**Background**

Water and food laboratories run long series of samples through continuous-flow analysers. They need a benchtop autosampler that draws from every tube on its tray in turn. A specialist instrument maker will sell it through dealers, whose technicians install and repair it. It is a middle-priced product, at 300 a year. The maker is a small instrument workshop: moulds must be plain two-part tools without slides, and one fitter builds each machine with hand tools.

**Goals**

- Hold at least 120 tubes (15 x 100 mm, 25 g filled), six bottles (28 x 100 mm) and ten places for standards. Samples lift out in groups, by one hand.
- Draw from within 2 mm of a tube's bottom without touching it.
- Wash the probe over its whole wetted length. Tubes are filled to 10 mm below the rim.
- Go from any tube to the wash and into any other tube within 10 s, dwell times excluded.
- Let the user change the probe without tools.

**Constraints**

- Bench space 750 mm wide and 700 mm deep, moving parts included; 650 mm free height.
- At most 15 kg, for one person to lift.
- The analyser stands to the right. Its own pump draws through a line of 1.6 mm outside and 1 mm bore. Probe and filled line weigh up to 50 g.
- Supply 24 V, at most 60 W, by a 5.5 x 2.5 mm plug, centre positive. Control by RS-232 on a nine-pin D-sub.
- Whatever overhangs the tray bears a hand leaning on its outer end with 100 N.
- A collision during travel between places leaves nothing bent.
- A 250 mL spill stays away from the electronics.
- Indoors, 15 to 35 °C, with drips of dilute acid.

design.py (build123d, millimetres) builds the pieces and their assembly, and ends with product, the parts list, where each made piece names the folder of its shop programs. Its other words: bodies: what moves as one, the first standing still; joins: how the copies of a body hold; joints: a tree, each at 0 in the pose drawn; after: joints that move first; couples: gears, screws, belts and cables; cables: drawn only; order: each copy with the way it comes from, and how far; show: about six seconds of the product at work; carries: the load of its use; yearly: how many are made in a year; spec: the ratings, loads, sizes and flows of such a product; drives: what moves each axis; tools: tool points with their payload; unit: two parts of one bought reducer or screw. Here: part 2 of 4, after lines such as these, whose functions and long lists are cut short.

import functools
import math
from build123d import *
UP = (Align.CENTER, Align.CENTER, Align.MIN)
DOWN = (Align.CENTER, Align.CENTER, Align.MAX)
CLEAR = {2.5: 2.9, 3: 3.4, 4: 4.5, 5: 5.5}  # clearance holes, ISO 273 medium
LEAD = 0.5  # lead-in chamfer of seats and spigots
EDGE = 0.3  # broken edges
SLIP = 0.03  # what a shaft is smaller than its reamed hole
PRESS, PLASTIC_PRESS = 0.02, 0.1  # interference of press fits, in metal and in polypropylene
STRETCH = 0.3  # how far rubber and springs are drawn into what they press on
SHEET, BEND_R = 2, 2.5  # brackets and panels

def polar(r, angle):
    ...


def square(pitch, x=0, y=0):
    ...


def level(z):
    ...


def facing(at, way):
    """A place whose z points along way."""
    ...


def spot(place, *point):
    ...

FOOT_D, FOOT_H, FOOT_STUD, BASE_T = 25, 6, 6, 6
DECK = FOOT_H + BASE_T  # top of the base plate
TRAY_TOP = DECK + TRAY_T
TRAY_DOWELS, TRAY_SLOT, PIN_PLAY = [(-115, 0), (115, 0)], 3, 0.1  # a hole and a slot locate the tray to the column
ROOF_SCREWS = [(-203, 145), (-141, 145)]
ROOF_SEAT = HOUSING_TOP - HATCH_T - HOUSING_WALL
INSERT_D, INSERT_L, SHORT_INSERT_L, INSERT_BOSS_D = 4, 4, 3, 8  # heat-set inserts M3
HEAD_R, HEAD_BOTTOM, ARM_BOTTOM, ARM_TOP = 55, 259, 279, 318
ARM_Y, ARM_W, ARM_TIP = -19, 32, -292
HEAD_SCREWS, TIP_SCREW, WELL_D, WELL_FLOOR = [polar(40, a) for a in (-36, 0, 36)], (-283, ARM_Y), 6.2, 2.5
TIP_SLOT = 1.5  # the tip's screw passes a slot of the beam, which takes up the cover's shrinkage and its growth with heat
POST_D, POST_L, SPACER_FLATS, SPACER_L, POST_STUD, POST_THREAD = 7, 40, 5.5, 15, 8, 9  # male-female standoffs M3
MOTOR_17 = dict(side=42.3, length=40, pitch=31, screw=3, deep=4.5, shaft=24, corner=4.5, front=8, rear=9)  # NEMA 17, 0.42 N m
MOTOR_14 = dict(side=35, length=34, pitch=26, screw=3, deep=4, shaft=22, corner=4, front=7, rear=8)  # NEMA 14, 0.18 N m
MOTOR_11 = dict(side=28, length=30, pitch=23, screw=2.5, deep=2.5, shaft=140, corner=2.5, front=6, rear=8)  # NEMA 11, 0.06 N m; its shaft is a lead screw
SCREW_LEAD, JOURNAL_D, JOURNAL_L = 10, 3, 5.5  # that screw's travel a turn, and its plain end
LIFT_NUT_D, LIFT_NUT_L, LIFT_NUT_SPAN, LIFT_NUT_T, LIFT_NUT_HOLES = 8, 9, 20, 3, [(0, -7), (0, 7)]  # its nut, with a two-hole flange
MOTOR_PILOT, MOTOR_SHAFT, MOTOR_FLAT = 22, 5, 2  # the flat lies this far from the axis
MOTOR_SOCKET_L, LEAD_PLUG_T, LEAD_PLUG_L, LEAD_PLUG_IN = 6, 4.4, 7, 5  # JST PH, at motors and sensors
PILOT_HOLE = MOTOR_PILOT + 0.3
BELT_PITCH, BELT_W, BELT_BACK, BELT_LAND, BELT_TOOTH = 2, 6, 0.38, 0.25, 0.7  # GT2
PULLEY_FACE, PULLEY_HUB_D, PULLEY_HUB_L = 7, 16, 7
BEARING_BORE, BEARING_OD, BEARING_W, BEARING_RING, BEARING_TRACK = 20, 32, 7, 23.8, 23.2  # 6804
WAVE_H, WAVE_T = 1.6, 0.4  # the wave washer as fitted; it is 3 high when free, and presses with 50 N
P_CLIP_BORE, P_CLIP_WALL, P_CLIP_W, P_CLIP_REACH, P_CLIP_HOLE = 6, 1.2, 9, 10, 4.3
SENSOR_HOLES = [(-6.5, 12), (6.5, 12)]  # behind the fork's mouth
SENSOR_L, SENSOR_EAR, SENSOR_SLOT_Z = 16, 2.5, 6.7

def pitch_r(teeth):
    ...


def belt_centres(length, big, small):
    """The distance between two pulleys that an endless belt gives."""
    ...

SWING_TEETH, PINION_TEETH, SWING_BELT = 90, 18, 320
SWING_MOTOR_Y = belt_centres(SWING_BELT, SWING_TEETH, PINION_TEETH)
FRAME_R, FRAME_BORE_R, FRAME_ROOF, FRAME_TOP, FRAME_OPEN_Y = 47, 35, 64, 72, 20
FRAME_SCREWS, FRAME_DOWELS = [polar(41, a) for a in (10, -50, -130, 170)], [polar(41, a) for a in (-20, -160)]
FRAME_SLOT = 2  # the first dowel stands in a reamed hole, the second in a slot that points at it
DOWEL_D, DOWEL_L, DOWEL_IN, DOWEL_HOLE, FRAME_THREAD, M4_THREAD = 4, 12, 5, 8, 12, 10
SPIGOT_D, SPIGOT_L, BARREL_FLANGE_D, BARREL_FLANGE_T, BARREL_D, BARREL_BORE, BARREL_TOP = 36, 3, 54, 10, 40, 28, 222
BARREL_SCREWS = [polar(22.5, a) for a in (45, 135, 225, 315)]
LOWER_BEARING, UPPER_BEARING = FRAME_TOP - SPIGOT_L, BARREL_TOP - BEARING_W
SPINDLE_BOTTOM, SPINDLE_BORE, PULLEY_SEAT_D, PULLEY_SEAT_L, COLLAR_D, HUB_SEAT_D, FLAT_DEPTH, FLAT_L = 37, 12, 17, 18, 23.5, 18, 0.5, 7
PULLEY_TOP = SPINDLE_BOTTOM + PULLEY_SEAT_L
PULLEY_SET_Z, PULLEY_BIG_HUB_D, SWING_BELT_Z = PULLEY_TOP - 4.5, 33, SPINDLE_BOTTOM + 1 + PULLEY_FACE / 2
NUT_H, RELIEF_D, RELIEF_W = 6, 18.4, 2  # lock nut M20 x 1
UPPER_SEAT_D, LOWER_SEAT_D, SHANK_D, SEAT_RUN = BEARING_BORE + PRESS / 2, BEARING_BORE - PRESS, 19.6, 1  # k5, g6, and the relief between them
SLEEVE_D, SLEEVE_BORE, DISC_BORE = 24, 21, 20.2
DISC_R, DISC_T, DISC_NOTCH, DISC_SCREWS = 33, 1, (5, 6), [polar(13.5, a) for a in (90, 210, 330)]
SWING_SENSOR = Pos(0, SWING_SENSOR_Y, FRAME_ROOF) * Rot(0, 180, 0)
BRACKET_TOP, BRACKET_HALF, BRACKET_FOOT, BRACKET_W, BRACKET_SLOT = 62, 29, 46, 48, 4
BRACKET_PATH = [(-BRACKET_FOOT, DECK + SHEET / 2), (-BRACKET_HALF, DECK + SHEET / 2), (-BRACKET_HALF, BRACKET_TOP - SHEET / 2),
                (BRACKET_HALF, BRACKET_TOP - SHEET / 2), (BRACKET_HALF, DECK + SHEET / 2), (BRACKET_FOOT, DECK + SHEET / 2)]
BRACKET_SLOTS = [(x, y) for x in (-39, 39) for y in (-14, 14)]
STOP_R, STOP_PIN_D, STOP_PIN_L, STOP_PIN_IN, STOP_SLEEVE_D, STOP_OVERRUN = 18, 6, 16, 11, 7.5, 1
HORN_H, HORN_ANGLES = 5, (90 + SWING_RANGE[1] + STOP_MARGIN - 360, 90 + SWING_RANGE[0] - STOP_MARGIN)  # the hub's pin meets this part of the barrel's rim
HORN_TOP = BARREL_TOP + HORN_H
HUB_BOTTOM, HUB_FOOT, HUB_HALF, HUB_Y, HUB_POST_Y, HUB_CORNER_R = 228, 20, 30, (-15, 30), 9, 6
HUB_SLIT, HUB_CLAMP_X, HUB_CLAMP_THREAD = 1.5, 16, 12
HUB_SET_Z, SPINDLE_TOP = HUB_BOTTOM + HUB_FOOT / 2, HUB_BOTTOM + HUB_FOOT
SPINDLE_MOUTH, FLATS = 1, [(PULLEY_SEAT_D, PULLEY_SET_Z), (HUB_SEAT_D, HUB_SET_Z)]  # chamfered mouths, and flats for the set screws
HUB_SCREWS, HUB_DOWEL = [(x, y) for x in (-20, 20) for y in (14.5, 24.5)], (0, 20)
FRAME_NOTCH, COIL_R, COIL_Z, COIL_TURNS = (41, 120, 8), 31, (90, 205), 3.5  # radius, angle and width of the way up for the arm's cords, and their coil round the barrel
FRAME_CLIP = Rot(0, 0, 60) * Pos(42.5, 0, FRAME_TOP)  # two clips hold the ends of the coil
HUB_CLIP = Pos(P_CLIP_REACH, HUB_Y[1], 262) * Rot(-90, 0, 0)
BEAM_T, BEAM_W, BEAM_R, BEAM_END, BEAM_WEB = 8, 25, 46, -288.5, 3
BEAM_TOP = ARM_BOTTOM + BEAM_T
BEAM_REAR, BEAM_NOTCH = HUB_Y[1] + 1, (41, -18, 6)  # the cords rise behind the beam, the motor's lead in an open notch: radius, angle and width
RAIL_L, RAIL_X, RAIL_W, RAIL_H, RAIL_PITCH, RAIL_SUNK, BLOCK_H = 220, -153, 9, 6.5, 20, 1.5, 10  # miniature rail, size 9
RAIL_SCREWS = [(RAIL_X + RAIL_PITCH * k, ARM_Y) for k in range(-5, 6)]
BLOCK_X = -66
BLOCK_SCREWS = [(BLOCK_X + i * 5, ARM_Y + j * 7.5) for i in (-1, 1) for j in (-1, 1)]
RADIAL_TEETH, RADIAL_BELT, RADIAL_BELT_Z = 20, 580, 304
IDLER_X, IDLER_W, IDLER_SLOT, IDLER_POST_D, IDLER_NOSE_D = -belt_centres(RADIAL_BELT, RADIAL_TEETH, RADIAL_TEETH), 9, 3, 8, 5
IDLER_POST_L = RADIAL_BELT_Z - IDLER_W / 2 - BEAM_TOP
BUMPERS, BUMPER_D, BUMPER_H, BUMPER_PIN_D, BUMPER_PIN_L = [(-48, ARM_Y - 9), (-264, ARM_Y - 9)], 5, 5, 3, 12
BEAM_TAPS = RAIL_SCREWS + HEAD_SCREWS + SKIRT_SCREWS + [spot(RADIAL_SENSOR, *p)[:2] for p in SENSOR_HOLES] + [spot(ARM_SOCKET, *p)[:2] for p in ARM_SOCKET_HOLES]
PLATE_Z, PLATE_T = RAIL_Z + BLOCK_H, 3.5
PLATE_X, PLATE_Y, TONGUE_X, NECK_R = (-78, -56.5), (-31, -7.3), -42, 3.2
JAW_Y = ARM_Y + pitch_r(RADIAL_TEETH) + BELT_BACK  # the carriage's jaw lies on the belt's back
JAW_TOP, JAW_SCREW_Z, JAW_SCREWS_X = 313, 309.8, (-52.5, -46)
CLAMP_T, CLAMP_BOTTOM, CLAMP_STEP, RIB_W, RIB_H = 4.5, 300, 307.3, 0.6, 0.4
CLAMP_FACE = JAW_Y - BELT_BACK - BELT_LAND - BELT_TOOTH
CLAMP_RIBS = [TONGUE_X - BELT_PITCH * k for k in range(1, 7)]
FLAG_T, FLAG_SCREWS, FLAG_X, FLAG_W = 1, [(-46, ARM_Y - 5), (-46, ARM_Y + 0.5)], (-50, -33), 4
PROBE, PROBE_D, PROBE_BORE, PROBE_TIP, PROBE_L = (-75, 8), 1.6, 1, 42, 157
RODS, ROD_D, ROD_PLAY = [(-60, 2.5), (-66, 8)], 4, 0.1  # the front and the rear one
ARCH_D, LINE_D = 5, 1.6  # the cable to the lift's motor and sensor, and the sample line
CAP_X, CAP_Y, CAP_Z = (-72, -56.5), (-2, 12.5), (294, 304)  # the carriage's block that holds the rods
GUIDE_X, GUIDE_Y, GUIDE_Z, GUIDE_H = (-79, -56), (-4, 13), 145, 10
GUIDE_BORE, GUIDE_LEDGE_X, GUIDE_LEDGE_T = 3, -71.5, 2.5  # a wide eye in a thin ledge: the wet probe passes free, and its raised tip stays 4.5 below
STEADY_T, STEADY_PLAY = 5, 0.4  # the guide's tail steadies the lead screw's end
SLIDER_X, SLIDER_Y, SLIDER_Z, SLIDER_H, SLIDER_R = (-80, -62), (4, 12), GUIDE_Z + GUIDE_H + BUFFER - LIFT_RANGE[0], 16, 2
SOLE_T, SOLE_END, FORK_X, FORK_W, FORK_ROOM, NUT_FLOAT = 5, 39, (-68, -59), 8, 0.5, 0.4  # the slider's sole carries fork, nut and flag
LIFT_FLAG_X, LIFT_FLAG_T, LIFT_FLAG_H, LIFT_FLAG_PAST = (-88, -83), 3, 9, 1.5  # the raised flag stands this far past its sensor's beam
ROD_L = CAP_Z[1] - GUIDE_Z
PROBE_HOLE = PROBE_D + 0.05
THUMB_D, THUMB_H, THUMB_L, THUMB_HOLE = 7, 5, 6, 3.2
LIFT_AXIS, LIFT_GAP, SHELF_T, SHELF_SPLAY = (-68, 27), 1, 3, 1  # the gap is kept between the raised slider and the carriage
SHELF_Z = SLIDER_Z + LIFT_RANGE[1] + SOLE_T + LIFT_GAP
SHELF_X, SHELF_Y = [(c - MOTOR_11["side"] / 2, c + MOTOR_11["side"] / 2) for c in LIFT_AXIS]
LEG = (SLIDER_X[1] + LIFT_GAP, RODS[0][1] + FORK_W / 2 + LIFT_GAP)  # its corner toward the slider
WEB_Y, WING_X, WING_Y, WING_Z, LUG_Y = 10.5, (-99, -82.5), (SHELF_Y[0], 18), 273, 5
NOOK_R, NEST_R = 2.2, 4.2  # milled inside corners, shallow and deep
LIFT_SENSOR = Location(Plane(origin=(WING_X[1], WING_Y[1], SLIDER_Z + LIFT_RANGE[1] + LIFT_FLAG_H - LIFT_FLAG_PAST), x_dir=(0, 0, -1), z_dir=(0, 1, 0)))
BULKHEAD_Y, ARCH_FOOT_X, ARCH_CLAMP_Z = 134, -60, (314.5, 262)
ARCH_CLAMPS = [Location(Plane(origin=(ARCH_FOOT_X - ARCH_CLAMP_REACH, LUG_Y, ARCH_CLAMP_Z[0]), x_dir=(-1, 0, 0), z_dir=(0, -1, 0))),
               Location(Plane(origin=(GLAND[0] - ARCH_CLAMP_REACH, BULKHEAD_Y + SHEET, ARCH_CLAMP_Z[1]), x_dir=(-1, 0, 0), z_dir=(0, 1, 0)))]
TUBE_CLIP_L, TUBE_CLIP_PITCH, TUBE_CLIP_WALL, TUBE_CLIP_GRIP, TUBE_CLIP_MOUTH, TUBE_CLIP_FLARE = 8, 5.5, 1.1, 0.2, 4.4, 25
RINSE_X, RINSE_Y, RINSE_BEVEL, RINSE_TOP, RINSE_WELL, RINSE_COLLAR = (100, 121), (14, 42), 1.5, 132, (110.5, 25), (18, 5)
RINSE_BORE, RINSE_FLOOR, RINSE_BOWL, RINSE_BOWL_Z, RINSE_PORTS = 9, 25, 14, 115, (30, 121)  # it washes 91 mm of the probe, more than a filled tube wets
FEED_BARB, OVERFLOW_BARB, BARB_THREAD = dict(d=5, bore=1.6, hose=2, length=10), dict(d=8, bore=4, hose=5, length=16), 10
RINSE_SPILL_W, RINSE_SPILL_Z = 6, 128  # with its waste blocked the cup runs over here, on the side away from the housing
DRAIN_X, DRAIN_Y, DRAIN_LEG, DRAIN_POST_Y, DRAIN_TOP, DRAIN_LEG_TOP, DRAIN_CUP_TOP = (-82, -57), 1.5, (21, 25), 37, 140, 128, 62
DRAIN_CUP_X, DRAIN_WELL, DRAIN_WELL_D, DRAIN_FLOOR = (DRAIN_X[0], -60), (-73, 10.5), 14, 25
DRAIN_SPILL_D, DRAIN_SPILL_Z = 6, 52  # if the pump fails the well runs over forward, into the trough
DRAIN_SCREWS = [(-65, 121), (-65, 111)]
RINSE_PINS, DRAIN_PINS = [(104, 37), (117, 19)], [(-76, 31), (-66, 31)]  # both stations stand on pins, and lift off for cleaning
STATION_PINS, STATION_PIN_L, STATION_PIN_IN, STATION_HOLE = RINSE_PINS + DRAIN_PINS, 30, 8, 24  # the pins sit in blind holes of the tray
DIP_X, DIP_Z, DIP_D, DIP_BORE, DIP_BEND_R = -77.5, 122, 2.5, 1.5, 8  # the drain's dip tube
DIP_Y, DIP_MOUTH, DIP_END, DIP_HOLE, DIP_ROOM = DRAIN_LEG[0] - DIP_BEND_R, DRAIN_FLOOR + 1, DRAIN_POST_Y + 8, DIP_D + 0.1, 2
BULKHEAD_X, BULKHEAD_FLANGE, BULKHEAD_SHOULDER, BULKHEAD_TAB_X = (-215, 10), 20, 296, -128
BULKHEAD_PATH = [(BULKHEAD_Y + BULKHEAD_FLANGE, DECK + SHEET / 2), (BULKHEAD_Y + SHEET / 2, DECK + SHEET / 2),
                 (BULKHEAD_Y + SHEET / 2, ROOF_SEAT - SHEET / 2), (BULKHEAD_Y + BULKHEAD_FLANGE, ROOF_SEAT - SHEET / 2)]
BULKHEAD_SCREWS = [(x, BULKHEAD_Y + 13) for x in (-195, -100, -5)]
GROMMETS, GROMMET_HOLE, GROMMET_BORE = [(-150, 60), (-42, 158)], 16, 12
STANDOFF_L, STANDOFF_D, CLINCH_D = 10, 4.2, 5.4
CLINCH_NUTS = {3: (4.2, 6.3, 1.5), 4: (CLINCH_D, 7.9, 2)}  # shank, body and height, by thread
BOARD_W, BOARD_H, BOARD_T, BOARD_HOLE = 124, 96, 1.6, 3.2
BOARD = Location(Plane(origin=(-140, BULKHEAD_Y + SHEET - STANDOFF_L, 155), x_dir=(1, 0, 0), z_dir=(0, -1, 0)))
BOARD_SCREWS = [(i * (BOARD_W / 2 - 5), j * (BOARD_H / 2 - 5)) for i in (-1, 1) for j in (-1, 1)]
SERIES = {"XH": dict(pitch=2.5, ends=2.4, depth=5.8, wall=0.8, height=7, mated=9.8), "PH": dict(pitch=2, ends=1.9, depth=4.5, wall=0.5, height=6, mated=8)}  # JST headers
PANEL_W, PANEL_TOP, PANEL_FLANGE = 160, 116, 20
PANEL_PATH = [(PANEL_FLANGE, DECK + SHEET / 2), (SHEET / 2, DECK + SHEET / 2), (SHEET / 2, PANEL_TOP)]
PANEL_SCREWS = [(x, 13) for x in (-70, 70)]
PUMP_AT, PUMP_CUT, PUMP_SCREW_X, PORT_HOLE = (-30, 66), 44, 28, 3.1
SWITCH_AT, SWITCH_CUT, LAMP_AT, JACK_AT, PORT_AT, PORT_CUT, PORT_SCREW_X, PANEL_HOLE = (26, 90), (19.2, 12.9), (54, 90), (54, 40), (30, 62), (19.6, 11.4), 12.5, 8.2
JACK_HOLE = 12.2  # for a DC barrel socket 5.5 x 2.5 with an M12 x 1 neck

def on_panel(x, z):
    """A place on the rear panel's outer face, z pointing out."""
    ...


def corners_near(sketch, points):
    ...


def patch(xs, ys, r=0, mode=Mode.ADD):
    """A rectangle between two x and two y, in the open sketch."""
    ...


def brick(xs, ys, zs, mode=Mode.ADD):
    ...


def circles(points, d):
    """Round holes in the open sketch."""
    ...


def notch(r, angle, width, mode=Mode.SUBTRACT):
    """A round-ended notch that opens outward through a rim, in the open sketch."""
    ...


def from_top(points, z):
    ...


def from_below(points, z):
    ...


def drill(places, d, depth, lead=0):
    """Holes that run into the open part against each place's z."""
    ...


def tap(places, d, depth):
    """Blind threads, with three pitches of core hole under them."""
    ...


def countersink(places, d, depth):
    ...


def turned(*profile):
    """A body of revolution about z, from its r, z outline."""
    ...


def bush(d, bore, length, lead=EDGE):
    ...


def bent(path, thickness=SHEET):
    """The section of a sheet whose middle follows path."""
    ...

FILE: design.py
# ================================================================ swing axis
FRAME_ACCESS, ACCESS_D = facing((0, -FRAME_R, PULLEY_SET_Z), (0, -1, 0)), 6  # for the key of the pulley's set screw


def make_column_frame():
    with BuildPart() as frame:
        with BuildSketch(level(DECK)) as wall:
            Circle(FRAME_R)
            Circle(FRAME_BORE_R, mode=Mode.SUBTRACT)
            with Locations((0, FRAME_OPEN_Y)):
                Rectangle(2 * FRAME_R, FRAME_R, align=(Align.CENTER, Align.MIN), mode=Mode.SUBTRACT)
        extrude(amount=FRAME_ROOF - DECK)
        with BuildSketch(level(FRAME_ROOF)):
            Circle(FRAME_R)
            notch(*FRAME_NOTCH)
        extrude(amount=FRAME_TOP - FRAME_ROOF)
        drill([FRAME_CLIP], 4, FRAME_TOP - FRAME_ROOF)
        drill([Pos(0, 0, FRAME_TOP)], SPIGOT_D, FRAME_TOP - FRAME_ROOF, LEAD)
        drill(from_top(BARREL_SCREWS, FRAME_TOP), CLEAR[4], FRAME_TOP - FRAME_ROOF)
        drill([SWING_SENSOR * Pos(*p) for p in SENSOR_HOLES], 3, FRAME_TOP - FRAME_ROOF)
        tap(from_below(FRAME_SCREWS, DECK), 5, FRAME_THREAD)
        drill(from_below(FRAME_DOWELS[:1], DECK), DOWEL_D, DOWEL_HOLE, EDGE)
        with BuildSketch(level(DECK)):
            with Locations(FRAME_DOWELS[1]):
                SlotCenterToCenter(FRAME_SLOT, DOWEL_D)
        extrude(amount=DOWEL_HOLE, mode=Mode.SUBTRACT)
        chamfer(frame.edges(Select.LAST).group_by(Axis.Z)[0], EDGE)
        drill([FRAME_ACCESS], ACCESS_D, FRAME_R - FRAME_BORE_R + 1)
    return frame.part


def horn_wedge():
    return [(0, 0), *(polar(BARREL_D, a) for a in (HORN_ANGLES[0], sum(HORN_ANGLES) / 2, HORN_ANGLES[1]))]


def barrel_outline():
    """r, z of the outside, from the lower end up."""
    spigot, flange, body, shelf = (SPIGOT_D - SLIP) / 2, BARREL_FLANGE_D / 2, BARREL_D / 2, FRAME_TOP + BARREL_FLANGE_T
    return [(spigot - LEAD, LOWER_BEARING), (spigot, LOWER_BEARING + LEAD), (spigot, FRAME_TOP), (flange, FRAME_TOP),
            (flange, shelf), (body, shelf), (body, HORN_TOP - EDGE), (body - EDGE, HORN_TOP)]


def barrel_bore():
    """r, z of the inside, for two bearings 6804: the lower one slides in G7 under the wave washer, the upper one is pressed into N7."""
    seat, tight, bore, spring = (BEARING_OD + PRESS) / 2, (BEARING_OD - PRESS) / 2, BARREL_BORE / 2, LOWER_BEARING + BEARING_W + WAVE_H
    return [(seat + LEAD, LOWER_BEARING), (seat, LOWER_BEARING + LEAD), (seat, spring), (bore, spring),
            (bore, UPPER_BEARING), (tight, UPPER_BEARING), (tight, BARREL_TOP - LEAD), (tight + LEAD, BARREL_TOP), (tight + LEAD, HORN_TOP)]


def make_bearing_barrel():
    with BuildPart() as barrel:
        add(turned(*barrel_outline(), *barrel_bore()[::-1]))
        drill(from_top(BARREL_SCREWS, FRAME_TOP + BARREL_FLANGE_T), 4, BARREL_FLANGE_T)
        with BuildSketch(level(BARREL_TOP)):
            Circle(BARREL_D / 2 + 1)
            Polygon(*horn_wedge(), align=None, mode=Mode.SUBTRACT)
        extrude(amount=HORN_H, mode=Mode.SUBTRACT)
    return barrel.part


def spindle_shank():
    """r, z of the relief between the bearing seats."""
    low, high = LOWER_BEARING + BEARING_W + SEAT_RUN, UPPER_BEARING - SEAT_RUN
    return [(LOWER_SEAT_D / 2, low), (SHANK_D / 2, low + SEAT_RUN), (SHANK_D / 2, high - SEAT_RUN), (UPPER_SEAT_D / 2, high)]


def spindle_outline():
    """r, z of the outside, from the lower end up. The upper bearing slips over thread and lower seat, and is pressed for its own width only."""
    pulley, seat, hub, relief = (PULLEY_SEAT_D - SLIP) / 2, LOWER_SEAT_D / 2, (HUB_SEAT_D - SLIP) / 2, LOWER_BEARING - RELIEF_W / 2
    return [(pulley - LEAD, SPINDLE_BOTTOM), (pulley, SPINDLE_BOTTOM + LEAD), (pulley, PULLEY_TOP), (seat - 0.7, PULLEY_TOP), (seat, PULLEY_TOP + 0.7),
            (seat, relief), (RELIEF_D / 2, relief), (RELIEF_D / 2, relief + RELIEF_W), (seat, relief + RELIEF_W), *spindle_shank(), (UPPER_SEAT_D / 2, BARREL_TOP),
            (COLLAR_D / 2, BARREL_TOP), (COLLAR_D / 2, HUB_BOTTOM), (hub, HUB_BOTTOM), (hub, SPINDLE_TOP - LEAD), (hub - LEAD, SPINDLE_TOP)]


def make_spindle():
    bore, mouth = SPINDLE_BORE / 2, SPINDLE_BORE / 2 + SPINDLE_MOUTH
    with BuildPart() as spindle:
        add(turned(*spindle_outline(), (mouth, SPINDLE_TOP), (bore, SPINDLE_TOP - SPINDLE_MOUTH), (bore, SPINDLE_BOTTOM + SPINDLE_MOUTH), (mouth, SPINDLE_BOTTOM)))
        for d, z in FLATS:
            brick((-d, d), (-d, FLAT_DEPTH - d / 2), (z - FLAT_L / 2, z + FLAT_L / 2), Mode.SUBTRACT)
    return spindle.part


SLEEVE_L = UPPER_BEARING - LOWER_BEARING - BEARING_W


def make_bearing_sleeve():
    return bush(SLEEVE_D, SLEEVE_BORE, SLEEVE_L)


def make_index_disc():
    with BuildPart() as disc:
        with BuildSketch():
            Circle(DISC_R)
            circles([(0, 0)], DISC_BORE)
            circles(DISC_SCREWS, CLEAR[3])
            with Locations((0, DISC_R)):
                Rectangle(DISC_NOTCH[0], 2 * DISC_NOTCH[1], mode=Mode.SUBTRACT)
        extrude(amount=DISC_T)
    return disc.part


def make_swing_bracket():
    with BuildPart() as bracket:
        with BuildSketch(Plane.XZ):
            add(bent(BRACKET_PATH))
        extrude(amount=BRACKET_W / 2, both=True)
        drill([Pos(0, 0, BRACKET_TOP)], PILOT_HOLE, SHEET)
        drill(from_top(square(MOTOR_17["pitch"]), BRACKET_TOP), CLEAR[3], SHEET)
        with BuildSketch(level(DECK)):
            with Locations(*BRACKET_SLOTS):
                SlotCenterToCenter(BRACKET_SLOT, CLEAR[4], rotation=90)  # to tighten the belt
        extrude(amount=SHEET, mode=Mode.SUBTRACT)
    return bracket.part


HUB_SET, HUB_CLAMP = [facing((x, HUB_Y[0], HUB_SET_Z), (0, -1, 0)) for x in (0, HUB_CLAMP_X)]
HUB_JAW = -HUB_Y[0] + HUB_SLIT / 2  # from the front to the slit's far side


def make_arm_hub():
    """The set screw turns it to the spindle's flat; the screw across the slit then clamps it without play."""
    with BuildPart() as hub:
        with BuildSketch(level(HUB_BOTTOM)):
            patch((-HUB_HALF, HUB_HALF), HUB_Y, HUB_CORNER_R)
        extrude(amount=ARM_BOTTOM - HUB_BOTTOM)
        brick((-HUB_HALF, HUB_HALF), (HUB_Y[0], HUB_POST_Y), (SPINDLE_TOP, ARM_BOTTOM), Mode.SUBTRACT)
        drill([Pos(0, 0, HUB_BOTTOM) * Rot(180, 0, 0)], HUB_SEAT_D, HUB_FOOT, LEAD)
        brick((0, HUB_HALF), (-HUB_SLIT / 2, HUB_SLIT / 2), (HUB_BOTTOM, SPINDLE_TOP), Mode.SUBTRACT)
        drill([HUB_SET], 4, -HUB_Y[0])
        drill([HUB_CLAMP], CLEAR[5], -HUB_Y[0])
        tap([HUB_CLAMP], 5, HUB_JAW + HUB_CLAMP_THREAD)
        drill(from_below([(0, STOP_R)], HUB_BOTTOM), STOP_PIN_D - PRESS, STOP_PIN_IN, EDGE)
        drill(from_top([HUB_DOWEL], ARM_BOTTOM), DOWEL_D - PRESS, DOWEL_HOLE, EDGE)
        tap([HUB_CLIP], 4, M4_THREAD)
        tap(from_top(HUB_SCREWS, ARM_BOTTOM), 4, M4_THREAD)
    return hub.part


# ================================================================ radial axis
def make_arm_beam():
    with BuildPart() as beam:
        with BuildSketch(level(ARM_BOTTOM)) as outline:
            Circle(BEAM_R)
            with Locations((BEAM_END / 2, ARM_Y)):
                SlotOverall(-BEAM_END, BEAM_W)
            fillet(outline.vertices().filter_by(lambda v: -BEAM_R <= v.X < 0), 5.5)
            with Locations((0, BEAM_REAR)):
                Rectangle(2 * BEAM_R, BEAM_R, align=(Align.CENTER, Align.MIN), mode=Mode.SUBTRACT)
            notch(*BEAM_NOTCH)
            with Locations((IDLER_X, ARM_Y)):
                SlotCenterToCenter(IDLER_SLOT, CLEAR[3], mode=Mode.SUBTRACT)  # to tighten the belt
            with Locations(TIP_SCREW):
                SlotCenterToCenter(TIP_SLOT, CLEAR[3], mode=Mode.SUBTRACT)
            circles([(0, ARM_Y)], PILOT_HOLE)
            circles(square(MOTOR_14["pitch"], 0, ARM_Y), CLEAR[3])
            circles(HUB_SCREWS, CLEAR[4])
            circles([HUB_DOWEL], DOWEL_D)
            circles(BUMPERS, BUMPER_PIN_D - PRESS)
            circles(BEAM_TAPS, 3)
        extrude(amount=BEAM_T)
        with BuildSketch(level(BEAM_TOP)):  # the rail lies against this seat's front shoulder
            patch((RAIL_X - RAIL_L / 2 - 3.5, RAIL_X + RAIL_L / 2 + 3.5), (ARM_Y - RAIL_W / 2, ARM_Y + RAIL_W / 2 + 1), 3.5)
        extrude(amount=-RAIL_SUNK, mode=Mode.SUBTRACT)
        with BuildSketch(level(ARM_BOTTOM)):
            with Locations((0, ARM_Y)):
                RectangleRounded(MOTOR_14["side"] + 1, MOTOR_14["side"] + 1, 5.5)
        extrude(amount=BEAM_T - BEAM_WEB, mode=Mode.SUBTRACT)
    return beam.part


def idler_post_outline():
    rim, nose = IDLER_POST_D / 2, IDLER_NOSE_D / 2
    return [(rim, 0), (rim, IDLER_POST_L - LEAD - rim + nose), (nose, IDLER_POST_L - LEAD), (nose, IDLER_POST_L)]


def make_idler_post():
    return turned((CLEAR[3] / 2, 0), *idler_post_outline(), (CLEAR[3] / 2, IDLER_POST_L))


CAP_SETS = [facing((face, y, sum(CAP_Z) / 2), (way, 0, 0)) for (x, y), face, way in zip(RODS, CAP_X, (-1, 1))]
CAP_REACH = [abs(x - face) for (x, y), face in zip(RODS, CAP_X)]  # from those faces to the rods
SHELF_SCREWS = from_below(square(MOTOR_11["pitch"], *LIFT_AXIS), SHELF_Z)
WING_HOLES = [LIFT_SENSOR * Pos(*p) for p in SENSOR_HOLES]
JAW_SCREWS = [facing((x, JAW_Y, JAW_SCREW_Z), (0, -1, 0)) for x in JAW_SCREWS_X]


def cap_plan():
    """The rods' block, the web behind the probe, and the wing."""
    with BuildSketch() as plan:
        patch(CAP_X, CAP_Y)
        patch((WING_X[0], CAP_X[1]), (WEB_Y, CAP_Y[1]))
        patch(WING_X, (WEB_Y, WING_Y[1]))
        fillet(corners_near(plan, [(CAP_X[0], WEB_Y)]), NECK_R)
        fillet(corners_near(plan, [(WING_X[1], CAP_Y[1])]), NEST_R)
    return plan.sketch


def shelf_plan():
    """The motor's shelf with leg and wing; its corner toward the head is splayed."""
    (left, right), (front, rear) = SHELF_X, SHELF_Y
    splay = [(CAP_X[1], front + SHELF_SPLAY - (right - CAP_X[1])), (right, front + SHELF_SPLAY)]
    with BuildSketch() as plan:
        Polygon(LEG, (CAP_X[1], LEG[1]), *splay, (right, rear), (left, rear), (left, front), (LEG[0], front), align=None)
        patch((WING_X[0], left), WING_Y)
        fillet(corners_near(plan, [splay[1], (right, rear), (left, rear), (LEG[0], front)]), NECK_R)
        fillet(corners_near(plan, splay[:1]), NEST_R)
        fillet(corners_near(plan, [LEG]), SLIDER_R)
        circles([(left, WING_Y[1] + NOOK_R)], 2 * NOOK_R)  # a relief for the sensor's corner
    return plan.sketch


def make_carriage():
    with BuildPart() as carriage:
        with BuildSketch(level(PLATE_Z)) as plate:
            patch((PLATE_X[0], TONGUE_X), PLATE_Y)
            patch(CAP_X, (PLATE_Y[1], CAP_Y[0]))
            fillet(corners_near(plate, [(x, PLATE_Y[1]) for x in CAP_X]), NECK_R)
        extrude(amount=PLATE_T)
        with BuildSketch(level(CAP_Z[0])):
            add(cap_plan())
        extrude(amount=CAP_Z[1] - CAP_Z[0])
        with BuildSketch(level(CAP_Z[0])):
            add(cap_plan())
            add(shelf_plan(), mode=Mode.INTERSECT)
        extrude(amount=SHELF_Z - CAP_Z[0])
        with BuildSketch(level(SHELF_Z)):
            add(shelf_plan())
        extrude(amount=SHELF_T)
        brick(WING_X, WING_Y, (WING_Z, SHELF_Z))
        brick(CAP_X, (LUG_Y, CAP_Y[1]), (CAP_Z[1], ARM_TOP))
        brick((PLATE_X[1], TONGUE_X), (JAW_Y, PLATE_Y[1]), (PLATE_Z, JAW_TOP))
        countersink(from_top(BLOCK_SCREWS, PLATE_Z + PLATE_T), 3, PLATE_T)
        drill(from_top(FLAG_SCREWS, PLATE_Z + PLATE_T), 2.5, PLATE_T)
        drill(from_below(RODS, CAP_Z[0]), ROD_D, CAP_Z[1] - CAP_Z[0], EDGE)
        for place, depth in zip(CAP_SETS, CAP_REACH):
            drill([place], 3, depth)
        drill([Pos(*LIFT_AXIS, SHELF_Z + SHELF_T)], PILOT_HOLE, SHELF_T)  # NEMA 11
        drill(SHELF_SCREWS, CLEAR[2.5], SHELF_T)
        drill(WING_HOLES, 3, WING_Y[1] - WING_Y[0])
        drill(ARCH_CLAMPS[:1], 3, CAP_Y[1] - LUG_Y)
        drill(JAW_SCREWS, 3, PLATE_Y[1] - JAW_Y)
    return carriage.part

def make_belt_clamp():
    """Its ribs lie between the belt's teeth; its heel lands on the jaw when the belt is gripped."""
    with BuildPart() as clamp:
        brick((PLATE_X[1], TONGUE_X), (JAW_Y - CLAMP_T, CLAMP_FACE), (CLAMP_BOTTOM, CLAMP_STEP))
        brick((PLATE_X[1], TONGUE_X), (JAW_Y - CLAMP_T, JAW_Y), (CLAMP_STEP, JAW_TOP))
        for x in CLAMP_RIBS:
            brick((x - RIB_W / 2, x + RIB_W / 2), (CLAMP_FACE, CLAMP_FACE + RIB_H), (CLAMP_BOTTOM, CLAMP_STEP - 1.3))
        drill([place * Pos(0, 0, CLAMP_T) for place in JAW_SCREWS], CLEAR[3], CLAMP_T)
    return clamp.part


def make_radial_flag():
    with BuildPart() as flag:
        with BuildSketch():
            patch((FLAG_X[0], TONGUE_X), (ARM_Y - 9, ARM_Y + 4.5), 1)
            patch(FLAG_X, (ARM_Y - FLAG_W / 2, ARM_Y + FLAG_W / 2), 1)
            circles(FLAG_SCREWS, CLEAR[2.5])
        extrude(amount=FLAG_T)
    return flag.part


# ================================================================ probe lift
SLIDER_THUMB = facing((SLIDER_X[0], PROBE[1], SLIDER_Z + SLIDER_H / 2), (-1, 0, 0))
LIFT_NUT = Pos(*LIFT_AXIS, SLIDER_Z) * Rot(180, 0, 0)
NUT_SCREWS = [LIFT_NUT * Pos(*p) for p in LIFT_NUT_HOLES]
LIFT_FLAG_Y = [WING_Y[1] + SENSOR_SLOT_Z + side * LIFT_FLAG_T / 2 for side in (-1, 1)]
GUIDE_SETS = [facing((x, GUIDE_Y[0], GUIDE_Z + z), (0, -1, 0)) for (x, y), z in zip(RODS, (6.5, 4))]
GUIDE_REACH = [y - GUIDE_Y[0] for x, y in RODS]  # from that face to the rods


def make_guide_rod():
    return bush(ROD_D - SLIP, 0, ROD_L)


def make_slider():
    """It runs on the rear rod, and its fork on the front rod keeps it from turning. The nut finds the screw's axis in a wide bore before it is screwed tight."""
    seat, fork = (2 * LIFT_AXIS[0] - SLIDER_X[1], SLIDER_X[1]), (RODS[0][1] - FORK_W / 2, RODS[0][1] + FORK_W / 2)
    nooks = [(FORK_X[0], SLIDER_Y[0]), (seat[1], fork[1]), *((seat[0], y) for y in (SLIDER_Y[1], *LIFT_FLAG_Y))]
    with BuildPart() as slider:
        with BuildSketch(level(SLIDER_Z)) as sole:
            patch(SLIDER_X, SLIDER_Y)
            patch(FORK_X, fork)
            patch(seat, (SLIDER_Y[0], SOLE_END))
            patch((LIFT_FLAG_X[0], seat[0]), LIFT_FLAG_Y)
            fillet(corners_near(sole, nooks), NOOK_R)
            fillet(corners_near(sole, [*((SLIDER_X[0], y) for y in SLIDER_Y), *((x, SOLE_END) for x in seat), (FORK_X[0], fork[0])]), SLIDER_R)
            with Locations((RODS[0][0] - FORK_ROOM + ROD_D / 2, RODS[0][1])):
                SlotCenterToCenter(ROD_D, ROD_D + ROD_PLAY, mode=Mode.SUBTRACT)
        extrude(amount=SOLE_T)
        with BuildSketch(level(SLIDER_Z)):
            patch(SLIDER_X, SLIDER_Y, SLIDER_R)
        extrude(amount=SLIDER_H)
        brick(LIFT_FLAG_X, LIFT_FLAG_Y, (SLIDER_Z, SLIDER_Z + LIFT_FLAG_H))
        drill(from_top(RODS[1:], SLIDER_Z + SLIDER_H), ROD_D + ROD_PLAY / 2, SLIDER_H, EDGE)
        drill(from_top([PROBE], SLIDER_Z + SLIDER_H), PROBE_HOLE, SLIDER_H, LEAD)
        drill([SLIDER_THUMB], INSERT_D, INSERT_L)
        drill([SLIDER_THUMB], THUMB_HOLE, PROBE[0] - SLIDER_X[0])
        drill([LIFT_NUT], LIFT_NUT_D + NUT_FLOAT, SOLE_T)
        drill(NUT_SCREWS, 2.5, SOLE_T)
    return slider.part


def make_probe_guide():
    half = LIFT_AXIS[0] - GUIDE_LEDGE_X
    with BuildPart() as guide:
        with BuildSketch(level(GUIDE_Z)):
            patch(GUIDE_X, GUIDE_Y, 3)
        extrude(amount=GUIDE_H)
        with BuildSketch(level(GUIDE_Z)) as tail:
            patch(GUIDE_X, GUIDE_Y, 3)
            patch((GUIDE_LEDGE_X, LIFT_AXIS[0] + half), (GUIDE_Y[1], LIFT_AXIS[1]))
            with Locations(LIFT_AXIS):
                Circle(half)
            fillet(corners_near(tail, [(LIFT_AXIS[0] + half, GUIDE_Y[1])]), NEST_R)
        extrude(amount=STEADY_T)
        brick((GUIDE_X[0], GUIDE_LEDGE_X), GUIDE_Y, (GUIDE_Z, GUIDE_Z + GUIDE_H - GUIDE_LEDGE_T), Mode.SUBTRACT)
        drill(from_top(RODS, GUIDE_Z + GUIDE_H), ROD_D, GUIDE_H, EDGE)
        drill(from_top([PROBE], GUIDE_Z + GUIDE_H), GUIDE_BORE, GUIDE_LEDGE_T, LEAD)
        drill(from_top([LIFT_AXIS], GUIDE_Z + STEADY_T), JOURNAL_D + STEADY_PLAY, STEADY_T, EDGE)
        for place, depth in zip(GUIDE_SETS, GUIDE_REACH):
            drill([place], 3, depth)
    return guide.part


def capillary(d, bore, length):
    with BuildPart() as tube:
        with BuildSketch():
            Circle(d / 2)
            circles([(0, 0)], bore)
        extrude(amount=length)
    return tube.part


def make_probe():
    return capillary(PROBE_D, PROBE_BORE, PROBE_L)


def make_tube_clip():
    """It snaps onto the arch's cable and grips it; the sample line slides in its eye."""
    bore, throat = (ARCH_D - TUBE_CLIP_GRIP) / 2, TUBE_CLIP_MOUTH / 2
    lip = Vector(-math.sqrt(bore ** 2 - throat ** 2), throat)
    flare = lip + Vector(polar(ARCH_D, 180 - TUBE_CLIP_FLARE))
    with BuildPart() as clip:
        with BuildSketch():
            Circle(ARCH_D / 2 + TUBE_CLIP_WALL)
            with Locations((TUBE_CLIP_PITCH / 2, 0)):
                SlotCenterToCenter(TUBE_CLIP_PITCH, LINE_D + 0.4 + 2 * TUBE_CLIP_WALL)
            Circle(bore, mode=Mode.SUBTRACT)
            Polygon((0, 0), (lip.X, lip.Y), (flare.X, flare.Y), (flare.X, -flare.Y), (lip.X, -lip.Y), align=None, mode=Mode.SUBTRACT)
            circles([(TUBE_CLIP_PITCH, 0)], LINE_D + 0.4)
        extrude(amount=TUBE_CLIP_L / 2, both=True)
    return clip.part


# ================================================================ wet stations
RINSE_BARBS = [facing((RINSE_WELL[0], RINSE_Y[1], z), (0, 1, 0)) for z in RINSE_PORTS]


def make_rinse_cup():
    """It fills from the lower port and overflows by the upper one, which is wide enough to run by its own head."""
    with BuildPart() as cup:
        with BuildSketch(level(TRAY_TOP)):
            patch(RINSE_X, RINSE_Y)
        extrude(amount=RINSE_TOP - RINSE_COLLAR[1] - TRAY_TOP)
        chamfer(cup.edges().filter_by(Axis.Z), RINSE_BEVEL)
        with Locations((*RINSE_WELL, RINSE_TOP)):
            Cylinder(RINSE_COLLAR[0] / 2, RINSE_COLLAR[1], align=DOWN)
        drill(from_top([RINSE_WELL], RINSE_TOP), RINSE_BOWL, RINSE_TOP - RINSE_BOWL_Z)
        drill(from_top([RINSE_WELL], RINSE_TOP), RINSE_BORE, RINSE_TOP - RINSE_FLOOR)
        brick((RINSE_WELL[0], RINSE_X[1]), (RINSE_WELL[1] - RINSE_SPILL_W / 2, RINSE_WELL[1] + RINSE_SPILL_W / 2), (RINSE_SPILL_Z, RINSE_TOP), Mode.SUBTRACT)
        for place, barb in zip(RINSE_BARBS, (FEED_BARB, OVERFLOW_BARB)):
            drill([place], barb["d"], RINSE_Y[1] - RINSE_WELL[1])
        drill(from_below(RINSE_PINS, TRAY_TOP), DOWEL_D + PIN_PLAY, STATION_HOLE, LEAD)
    return cup.part


DRAIN_FIXINGS = [facing((x, DRAIN_LEG[0], z), (0, -1, 0)) for x, z in DRAIN_SCREWS]
DRAIN_SPILL = facing((DRAIN_WELL[0], DRAIN_Y, DRAIN_SPILL_Z), (0, -1, 0))
DIP_SEAT = facing((DIP_X, DRAIN_LEG[1], DIP_Z), (0, -1, 0))
DIP_SET = Pos(DIP_X, (DRAIN_LEG[1] + DRAIN_POST_Y) / 2, DRAIN_TOP)


def make_drain_post():
    with BuildPart() as post:
        brick(DRAIN_X, (DRAIN_LEG[1], DRAIN_POST_Y), (TRAY_TOP, DRAIN_TOP))
        drill(DRAIN_FIXINGS, 3, DRAIN_POST_Y - DRAIN_LEG[0])
        drill([DIP_SEAT], DIP_HOLE, DRAIN_POST_Y - DRAIN_LEG[1], LEAD)
        drill([DIP_SET], 3, DRAIN_TOP - DIP_Z)
        drill(from_below(DRAIN_PINS, TRAY_TOP), DOWEL_D + PIN_PLAY, STATION_HOLE, LEAD)
    return post.part


def make_drain_cup():
    """It catches what drips from the parked probe; the pump's second channel sips it dry."""
    with BuildPart() as cup:
        with BuildSketch(Plane.YZ.offset(DRAIN_CUP_X[0])) as side:
            patch((DRAIN_Y, DRAIN_LEG[1]), (TRAY_TOP, DRAIN_CUP_TOP))
            patch(DRAIN_LEG, (TRAY_TOP, DRAIN_LEG_TOP))
            fillet(corners_near(side, [(DRAIN_LEG[0], DRAIN_CUP_TOP)]), 3.2)
        extrude(amount=DRAIN_CUP_X[1] - DRAIN_CUP_X[0])
        drill(from_top([DRAIN_WELL], DRAIN_CUP_TOP), DRAIN_WELL_D, DRAIN_CUP_TOP - DRAIN_FLOOR)
        drill(DRAIN_FIXINGS, CLEAR[3], DRAIN_LEG[1] - DRAIN_LEG[0])
        drill([DRAIN_SPILL], DRAIN_SPILL_D, DRAIN_WELL[1] - DRAIN_Y)
        brick((DRAIN_CUP_X[0], DIP_X + DIP_ROOM), DRAIN_LEG, (DIP_Z - DIP_ROOM, DRAIN_LEG_TOP), Mode.SUBTRACT)
    return cup.part


def make_dip_tube():
    """The post's set screw holds it beside the probe, its mouth just over the well's floor; the suction hose is pushed onto its rear end."""
    with BuildPart() as tube:
        with BuildLine(Plane.YZ.offset(DIP_X)):
            FilletPolyline((DIP_Y, DIP_MOUTH), (DIP_Y, DIP_Z), (DIP_END, DIP_Z), radius=DIP_BEND_R)
        with BuildSketch(level(DIP_MOUTH)):
            with Locations((DIP_X, DIP_Y)):
                Circle(DIP_D / 2)
                Circle(DIP_BORE / 2, mode=Mode.SUBTRACT)
        sweep()
    return tube.part


# ================================================================ bulkhead, rear panel and board
def on_bulkhead(points):
    return [facing((x, BULKHEAD_Y, z), (0, -1, 0)) for x, z in points]


def through_bulkhead(place, points):
    return on_bulkhead([spot(place, *p)[::2] for p in points])


def make_bulkhead():
    with BuildPart() as bulkhead:
        with BuildSketch(Plane.YZ.offset(BULKHEAD_X[0])):
            add(bent(BULKHEAD_PATH))
        extrude(amount=BULKHEAD_X[1] - BULKHEAD_X[0])
        brick((BULKHEAD_TAB_X, BULKHEAD_X[1]), (BULKHEAD_Y, BULKHEAD_Y + BULKHEAD_FLANGE), (BULKHEAD_SHOULDER, ROOF_SEAT), Mode.SUBTRACT)
        drill(from_top(BULKHEAD_SCREWS, DECK + SHEET), CLEAR[4], SHEET)
        drill(from_top(ROOF_SCREWS, ROOF_SEAT), CLINCH_D, SHEET)
        drill(on_bulkhead(GROMMETS), GROMMET_HOLE, SHEET)
        drill(through_bulkhead(BOARD, BOARD_SCREWS), STANDOFF_D, SHEET)
        drill(ARCH_CLAMPS[1:], CLINCH_NUTS[3][0], SHEET)
    return bulkhead.part


PUMP_SCREWS = [on_panel(PUMP_AT[0] + side * PUMP_SCREW_X, PUMP_AT[1]) for side in (-1, 1)]
PORT_SCREWS = [on_panel(PORT_AT[0] + side * PORT_SCREW_X, PORT_AT[1]) for side in (-1, 1)]


def make_rear_panel():
    with BuildPart() as panel:
        with BuildSketch(Plane.YZ):
            add(bent(PANEL_PATH))
        extrude(amount=PANEL_W / 2, both=True)
        with BuildSketch(Plane.XZ):
            for at, size in ((PUMP_AT, (PUMP_CUT, PUMP_CUT)), (SWITCH_AT, SWITCH_CUT), (PORT_AT, PORT_CUT)):  # the last: D-sub 9, IEC 60807-3
                with Locations(at):
                    Rectangle(*size)
            for at, d in ((LAMP_AT, PANEL_HOLE), (JACK_AT, JACK_HOLE)):
                with Locations(at):
                    Circle(d / 2)
        extrude(amount=-SHEET, mode=Mode.SUBTRACT)
        drill(PUMP_SCREWS, CLEAR[3], SHEET)
        drill(PORT_SCREWS, PORT_HOLE, SHEET)
        drill(from_top(PANEL_SCREWS, DECK + SHEET), CLEAR[4], SHEET)
    return panel.part


def make_main_board():
    with BuildPart() as board:
        with BuildSketch():
            Rectangle(BOARD_W, BOARD_H)
            circles(BOARD_SCREWS, BOARD_HOLE)
        extrude(amount=BOARD_T)
    return board.part


# ================================================================ bought parts
HEADS = {"cap": {2.5: (4.5, 2.5), 3: (5.5, 3), 4: (7, 4), 5: (8.5, 5)},  # ISO 4762
         "button": {2.5: (4.7, 1.4), 3: (5.7, 1.65), 4: (7.6, 2.2), 5: (9.5, 2.75)}}  # ISO 7380
KEYS, CAP_KEYS = {2.5: 1.5, 3: 2, 4: 2.5, 5: 3}, {2.5: 2, 3: 2.5, 4: 3, 5: 4}


@functools.cache
def screw(kind, d, length):
    """A cap, button, sunk or set screw; its shank points to -z."""
    tip = [(0, -length), (0.38 * d, -length), (d / 2, 0.12 * d - length)]
    if kind in HEADS:
        across, top = HEADS[kind][d]
        r = across / 2
        head = [(r, 0.9 * top), (r - 0.1 * top, top)] if kind == "cap" else [(r, 0.15 * top), (0.9 * r, 0.4 * top), (0.72 * r, 0.72 * top), (0.45 * r, top)]
        head = [(d / 2, 0), (r, 0), *head]
    else:
        top, head = 0, [(d / 2, -0.62 * d), (1.12 * d, 0)] if kind == "sunk" else [(d / 2, 0)]
    with BuildPart() as part:
        add(turned(*tip, *head, (0, top)))
        with BuildSketch(level(top)):
            RegularPolygon((d / 2 if kind == "set" else CAP_KEYS[d] if kind == "cap" else KEYS[d]) / 2, 6, major_radius=False)
        extrude(amount=-0.35 * d, mode=Mode.SUBTRACT)
    return part.part


@functools.cache
def hex_nut(d, flats, high):
    with BuildPart() as nut:
        with BuildSketch():
            RegularPolygon(flats / 2, 6, major_radius=False)
            circles([(0, 0)], d)
        extrude(amount=high)
    return nut.part


@functools.cache
def ring(d, bore, low, high):
    return turned((bore / 2, low), (d / 2, low), (d / 2, high), (bore / 2, high))


@functools.cache
def nyloc_nut():
    with BuildPart() as nut:
        add(hex_nut(3, 5.5, 2.4))
        add(ring(5.2, 3, 2.4, 4))
    return nut.part


@functools.cache
def dowel(d, length):
    return bush(d, 0, length, d / 10)


@functools.cache
def heat_insert(length=INSERT_L):
    return ring(INSERT_D, 3, -length, 0)


@functools.cache
def standoff(length, hexagon=False):
    """A male-female standoff M3, its stud pointing down."""
    with BuildPart() as post:
        with BuildSketch():
            RegularPolygon(SPACER_FLATS / 2, 6, major_radius=False) if hexagon else Circle(POST_D / 2)
        extrude(amount=length)
        Cylinder(1.5, POST_STUD, align=DOWN)
        drill([Pos(0, 0, length)], 3, POST_THREAD)
    return post.part


@functools.cache
def clinch_nut(d=4):
    shank, body, high = CLINCH_NUTS[d]
    return turned((d / 2, -0.9), (shank / 2, -0.9), (shank / 2, 0), (body / 2, 0), (body / 2, high), (d / 2, high))


def make_foot():
    return turned((0, -FOOT_H), (FOOT_D / 2 - 1.5, -FOOT_H), (FOOT_D / 2, 0), (FOOT_STUD / 2, 0), (FOOT_STUD / 2, BASE_T), (0, BASE_T))


def motor_block(motor, top, tall):
    with BuildPart() as block:
        with Locations((0, 0, top)):
            Box(motor["side"], motor["side"], tall, align=DOWN)
        chamfer(block.edges().filter_by(Axis.Z), motor["corner"])
    return block.part


def lead_z(motor):
    return 0.6 * motor["rear"] - motor["length"]


def motor_caps(motor):
    with BuildPart() as caps:
        add(motor_block(motor, 0, motor["front"]))
        add(motor_block(motor, motor["rear"] - motor["length"], motor["rear"]))
        Cylinder(MOTOR_PILOT / 2, 2, align=UP)
        drill([Pos(0, 0, 2)], MOTOR_SHAFT + 0.2, motor["front"] + 1)
        drill([Pos(0, 0, 2)], 1.8 * MOTOR_SHAFT, 0.6)
        drill(from_top(square(motor["pitch"]), 0), motor["screw"], motor["deep"])
        drill(from_below(square(motor["pitch"]), -motor["length"]), (motor["side"] - motor["pitch"]) / 2, 1.2)
    return caps.part


def motor_stator(motor):
    return motor_block(motor, -motor["front"], motor["length"] - motor["front"] - motor["rear"])


def motor_shaft(motor):
    low, end = 1.2 - motor["front"], motor["shaft"]
    with BuildPart() as shaft:
        add(turned((0, low), (MOTOR_SHAFT / 2, low), (MOTOR_SHAFT / 2, end - 0.3), (MOTOR_SHAFT / 2 - 0.3, end), (0, end)))
        brick((-3, 3), (MOTOR_FLAT, 3), (end - 15, end), Mode.SUBTRACT)
    return shaft.part


def lead_screw(motor):
    low, end, r, journal = 1.2 - motor["front"], motor["shaft"], MOTOR_SHAFT / 2, JOURNAL_D / 2
    return turned((0, low), (r, low), (r, end - JOURNAL_L - LEAD), (r - LEAD, end - JOURNAL_L), (journal, end - JOURNAL_L), (journal, end - EDGE), (journal - EDGE, end), (0, end))


def make_lift_nut():
    """Its flange seats on z = 0."""
    with BuildPart() as nut:
        with BuildSketch():
            SlotOverall(LIFT_NUT_SPAN, LIFT_NUT_D, rotation=90)
            circles(LIFT_NUT_HOLES, CLEAR[2.5])
        extrude(amount=LIFT_NUT_T)
        Cylinder(LIFT_NUT_D / 2, LIFT_NUT_L - LIFT_NUT_T, align=DOWN)
        chamfer(nut.edges().group_by(Axis.Z)[0], LEAD)
        drill([Pos(0, 0, LIFT_NUT_T)], MOTOR_SHAFT + ROD_PLAY, LIFT_NUT_L)
    return nut.part


@functools.cache
def lead_plug(poles, grip=PRESS):
    """A keyed crimp plug of 2 mm pitch, its socket's mouth at z = 0; with no grip, the room for it."""
    with BuildPart() as housing:
        brick((-poles - 0.6, poles + 0.6), (-LEAD_PLUG_T / 2 - grip, LEAD_PLUG_T / 2 + grip), (-LEAD_PLUG_IN, LEAD_PLUG_L - LEAD_PLUG_IN))
        brick((-1, 1), (0, LEAD_PLUG_T / 2 + 0.4), (-LEAD_PLUG_IN, LEAD_PLUG_L - LEAD_PLUG_IN))
    return housing.part


def motor_mouth(motor):
    return Pos(0, -motor["side"] / 2 - MOTOR_SOCKET_L, lead_z(motor)) * Rot(90, 0, 0)


def motor_socket(motor):
    with BuildPart() as header:
        with Locations(motor_mouth(motor)):
            Box(16, 6.4, MOTOR_SOCKET_L, align=DOWN)
            add(lead_plug(6, 0), mode=Mode.SUBTRACT)
    return header.part


def toothed(teeth, low, phase):
    """The face of a GT2 pulley, with a groove at the angle phase."""
    r = pitch_r(teeth) - BELT_LAND
    flank = [(-0.7, r), (-0.5, r - 0.75), (0.5, r - 0.75), (0.7, r)]
    with BuildPart() as face:
        with BuildSketch(level(low)):
            Polygon(*[polar(radius, phase + 360 * k / teeth + math.degrees(u / r)) for k in range(teeth) for u, radius in flank], align=None)
        extrude(amount=PULLEY_FACE)
    return face.part


def pulley(teeth, phase):
    """A motor pulley: its hub's end at z = 0, its set screw along +y."""
    with BuildPart() as wheel:
        add(ring(PULLEY_HUB_D, 0, 0, PULLEY_HUB_L + 1))
        add(toothed(teeth, PULLEY_HUB_L + 1, phase))
        add(ring(PULLEY_HUB_D, 0, PULLEY_HUB_L + 1 + PULLEY_FACE, PULLEY_HUB_L + 2 + PULLEY_FACE))
        drill([Rot(180, 0, 0)], MOTOR_SHAFT, PULLEY_HUB_L + 2 + PULLEY_FACE)
        drill([facing((0, PULLEY_HUB_D / 2, PULLEY_HUB_L / 2), (0, 1, 0))], 3, PULLEY_HUB_D / 2)
    return wheel.part


SWING_LEAN = math.degrees(math.asin((pitch_r(SWING_TEETH) - pitch_r(PINION_TEETH)) / SWING_MOTOR_Y))


def make_swing_pulley():
    flange = 2 * pitch_r(SWING_TEETH) + 4
    with BuildPart() as wheel:
        add(ring(flange, 0, SPINDLE_BOTTOM, SPINDLE_BOTTOM + 1))
        add(toothed(SWING_TEETH, SPINDLE_BOTTOM + 1, 180 - SWING_LEAN + 180 / SWING_TEETH))
        add(ring(flange, 0, SPINDLE_BOTTOM + 1 + PULLEY_FACE, SPINDLE_BOTTOM + 2 + PULLEY_FACE))
        add(ring(PULLEY_BIG_HUB_D, 0, SPINDLE_BOTTOM + 2 + PULLEY_FACE, PULLEY_TOP))
        drill([Pos(0, 0, PULLEY_TOP)], PULLEY_SEAT_D, PULLEY_SEAT_L, LEAD)
        drill([facing((0, -PULLEY_BIG_HUB_D / 2, PULLEY_SET_Z), (0, -1, 0))], 4, PULLEY_BIG_HUB_D / 2)
        drill(from_top(DISC_SCREWS, PULLEY_TOP), 3, 7)
    return wheel.part


def make_idler():
    with BuildPart() as wheel:
        add(toothed(RADIAL_TEETH, -PULLEY_FACE / 2, 90 + 180 / RADIAL_TEETH))
        add(ring(PULLEY_HUB_D, 0, PULLEY_FACE / 2, PULLEY_FACE / 2 + 0.7))
        add(ring(PULLEY_HUB_D, 0, -PULLEY_FACE / 2 - 0.7, -PULLEY_FACE / 2))
        drill([Pos(0, 0, IDLER_W / 2)], IDLER_NOSE_D + 0.2, IDLER_W)
    return wheel.part


def belt(length, first, second):
    """An endless GT2 belt round a pulley at the origin and one on +x."""
    r1, r2, centres = pitch_r(first), pitch_r(second), belt_centres(length, first, second)
    lean = math.asin((r1 - r2) / centres)
    run, far = centres * math.cos(lean), r2 * (math.pi - 2 * lean)

    def point(s, out):
        if s < run:
            return (r1 + out) * math.sin(lean) + s * math.cos(lean), (r1 + out) * math.cos(lean) - s * math.sin(lean)
        if s < run + far:
            x, y = polar(r2 + out, math.degrees(math.pi / 2 - lean - (s - run) / r2))
            return centres + x, y
        if s < 2 * run + far:
            x, y = point(2 * run + far - s - 1e-9, out)
            return x, -y
        return polar(r1 + out, math.degrees(lean - math.pi / 2 - (s - 2 * run - far) / r1))

    tooth = [(-0.6, 0), (-0.3, BELT_TOOTH), (0.3, BELT_TOOTH), (0.6, 0)]
    inside = [point((k + 0.5) * BELT_PITCH + u, -BELT_LAND - depth) for k in range(round(length / BELT_PITCH)) for u, depth in tooth]
    near, away = point(0, BELT_BACK), point(run, BELT_BACK)
    with BuildLine() as back:
        Line(near, away)
        ThreePointArc(away, (centres + r2 + BELT_BACK, 0), (away[0], -away[1]))
        Line((away[0], -away[1]), (near[0], -near[1]))
        ThreePointArc((near[0], -near[1]), (-r1 - BELT_BACK, 0), near)
    with BuildPart() as loop:
        extrude(Face(back.wire(), [Wire.make_polygon(inside)]).moved(Pos(0, 0, -BELT_W / 2)), amount=BELT_W, dir=(0, 0, 1))
    return loop.part


def bearing_ring(seat, land, track):
    """One ring of a ball bearing; the balls are drawn with the outer one, and run in the inner one's track."""
    edge = BEARING_W / 2 - 1 - 0.02 * (seat < land)
    return turned((seat / 2, 0), (seat / 2, BEARING_W), (land / 2, BEARING_W), (land / 2, BEARING_W - edge), (track / 2, BEARING_W - edge), (track / 2, edge), (land / 2, edge), (land / 2, 0))


def make_lock_nut():
    with BuildPart() as nut:
        add(turned((BEARING_BORE / 2, 0), (16, 0), (16, NUT_H - 1), (COLLAR_D / 2, NUT_H - 1), (COLLAR_D / 2, NUT_H), (BEARING_BORE / 2, NUT_H)))
        with PolarLocations(16, 4):
            Box(4, 4, NUT_H, align=UP, mode=Mode.SUBTRACT)
    return nut.part


def make_wave_washer():
    wave = (WAVE_H + STRETCH - WAVE_T) / 2  # its crests are drawn into the shoulder that they press on
    rims = [Edge.make_spline([(*polar(r, a), wave + wave * math.cos(math.radians(3 * a))) for a in range(0, 360, 10)], periodic=True) for r in (13.2, 15.8)]
    with BuildPart() as washer:
        extrude(Face.make_surface_from_curves(*rims), amount=WAVE_T, dir=(0, 0, 1))
    return washer.part


def rail_bar(length, play):
    half, waist = RAIL_W / 2 + play, 3.7 + play
    side = [(half, -play), (half, 2.9), (waist, 3.8), (waist, 4.4), (half, 5.2), (half, RAIL_H + play)]
    with BuildPart() as bar:
        with BuildSketch(Plane.YZ):
            Polygon(*side, *[(-y, z) for y, z in side[::-1]], align=None)
        extrude(amount=length / 2, both=True)
    return bar.part


def make_rail():
    with BuildPart() as rail:
        add(rail_bar(RAIL_L, 0))
        with Locations(*[(x - RAIL_X, 0, RAIL_H) for x, y in RAIL_SCREWS]):
            CounterBoreHole(1.75, 3, 3.5)
    return rail.part


def make_rail_block():
    with BuildPart() as block:
        brick((-9.45, 9.45), (-10, 10), (2, BLOCK_H))
        brick((-14.45, 14.45), (-9.7, 9.7), (2, BLOCK_H - 0.4))
        add(rail_bar(30, 0.05), mode=Mode.SUBTRACT)
        drill(from_top([(x - BLOCK_X, y - ARM_Y) for x, y in BLOCK_SCREWS], BLOCK_H), 3, 3)
    return block.part


SENSOR_MOUTH = Pos(0, SENSOR_L, SENSOR_SLOT_Z) * Rot(-90, 0, 90)


@functools.cache
def make_sensor():
    """A fork light barrier: its mouth at y = 0, its slot parallel to its seat."""
    with BuildPart() as sensor:
        brick((-3, 3), (0, SENSOR_L), (0, 2 * SENSOR_SLOT_Z))
        brick((-10, 10), (8.5, SENSOR_L), (0, SENSOR_EAR))
        brick((-3, 3), (0, 6.5), (SENSOR_SLOT_Z - 3, SENSOR_SLOT_Z + 3), Mode.SUBTRACT)
        drill(from_top(SENSOR_HOLES, SENSOR_EAR), 3.2, SENSOR_EAR)
        with Locations(SENSOR_MOUTH):
            add(lead_plug(3, 0), mode=Mode.SUBTRACT)
    return sensor.part


def p_clip_eye(bore=P_CLIP_BORE, reach=P_CLIP_REACH):
    return -reach, 0, bore / 2 + P_CLIP_WALL


@functools.cache
def make_p_clip(bore=P_CLIP_BORE, reach=P_CLIP_REACH, width=P_CLIP_W, hole=P_CLIP_HOLE):
    with BuildPart() as clip:
        with BuildSketch(Plane.XZ):
            patch((-reach, width / 2), (0, 2 * P_CLIP_WALL))
            with Locations(p_clip_eye(bore, reach)[::2]):
                Circle(bore / 2 + P_CLIP_WALL)
                Circle(bore / 2, mode=Mode.SUBTRACT)
        extrude(amount=width / 2, both=True)
        drill([Pos(0, 0, 2 * P_CLIP_WALL)], hole, 2 * P_CLIP_WALL)
    return clip.part


@functools.cache
def make_thumbscrew():
    with BuildPart() as thumb:
        add(turned((0, -THUMB_L), (1.5, -THUMB_L), (1.5, 0), (0, 0)))
        with BuildSketch():
            Polygon(*[polar(THUMB_D / 2 - 0.25 * (k % 2), 10 * k) for k in range(36)], align=None)
        extrude(amount=THUMB_H)
    return thumb.part


def make_barb(d, bore, hose, length):
    neck, collar = hose / 2 + 0.2, d / 2 + 1.5
    return turned((bore / 2, -BARB_THREAD), (d / 2, -BARB_THREAD), (d / 2, 0), (collar, 0), (collar, 3), (neck, 3), (neck, length - 3), (neck + 0.3, length - 3), (neck - 0.1, length), (bore / 2, length))


@functools.cache
def make_jack_post():
    with BuildPart() as post:
        add(hex_nut(2.8, 4.8, 4.8))
        add(ring(3, 0, -6, 0.5))
    return post.part


def make_grommet(d=GROMMET_BORE, wall=SHEET, lip=2):
    bore, hole, rim = d / 2, GROMMET_HOLE / 2, GROMMET_HOLE / 2 + 2
    return turned((bore, -wall - 2), (hole + lip - 1, -wall - 2), (hole + lip, -wall - 1), (hole + lip, -wall), (hole, -wall), (hole, 0), (rim, 0), (rim, 1), (rim - 1, 2), (bore, 2))


def header_size(poles, series):
    return SERIES[series]["pitch"] * poles + SERIES[series]["ends"], SERIES[series]["depth"]


def header_room(poles, series):
    """Half the length and half the depth of a header's inside."""
    return [size / 2 - SERIES[series]["wall"] for size in header_size(poles, series)]


@functools.cache
def socket(poles, series="XH"):
    """A keyed wire-to-board header."""
    x, y = header_room(poles, series)
    top = SERIES[series]["height"]
    with BuildPart() as header:
        Box(*header_size(poles, series), top, align=UP)
        brick((-x, x), (-y, y), (2, top), Mode.SUBTRACT)
        brick((-1, 1), (-3, 0), (3, top), Mode.SUBTRACT)
    return header.part
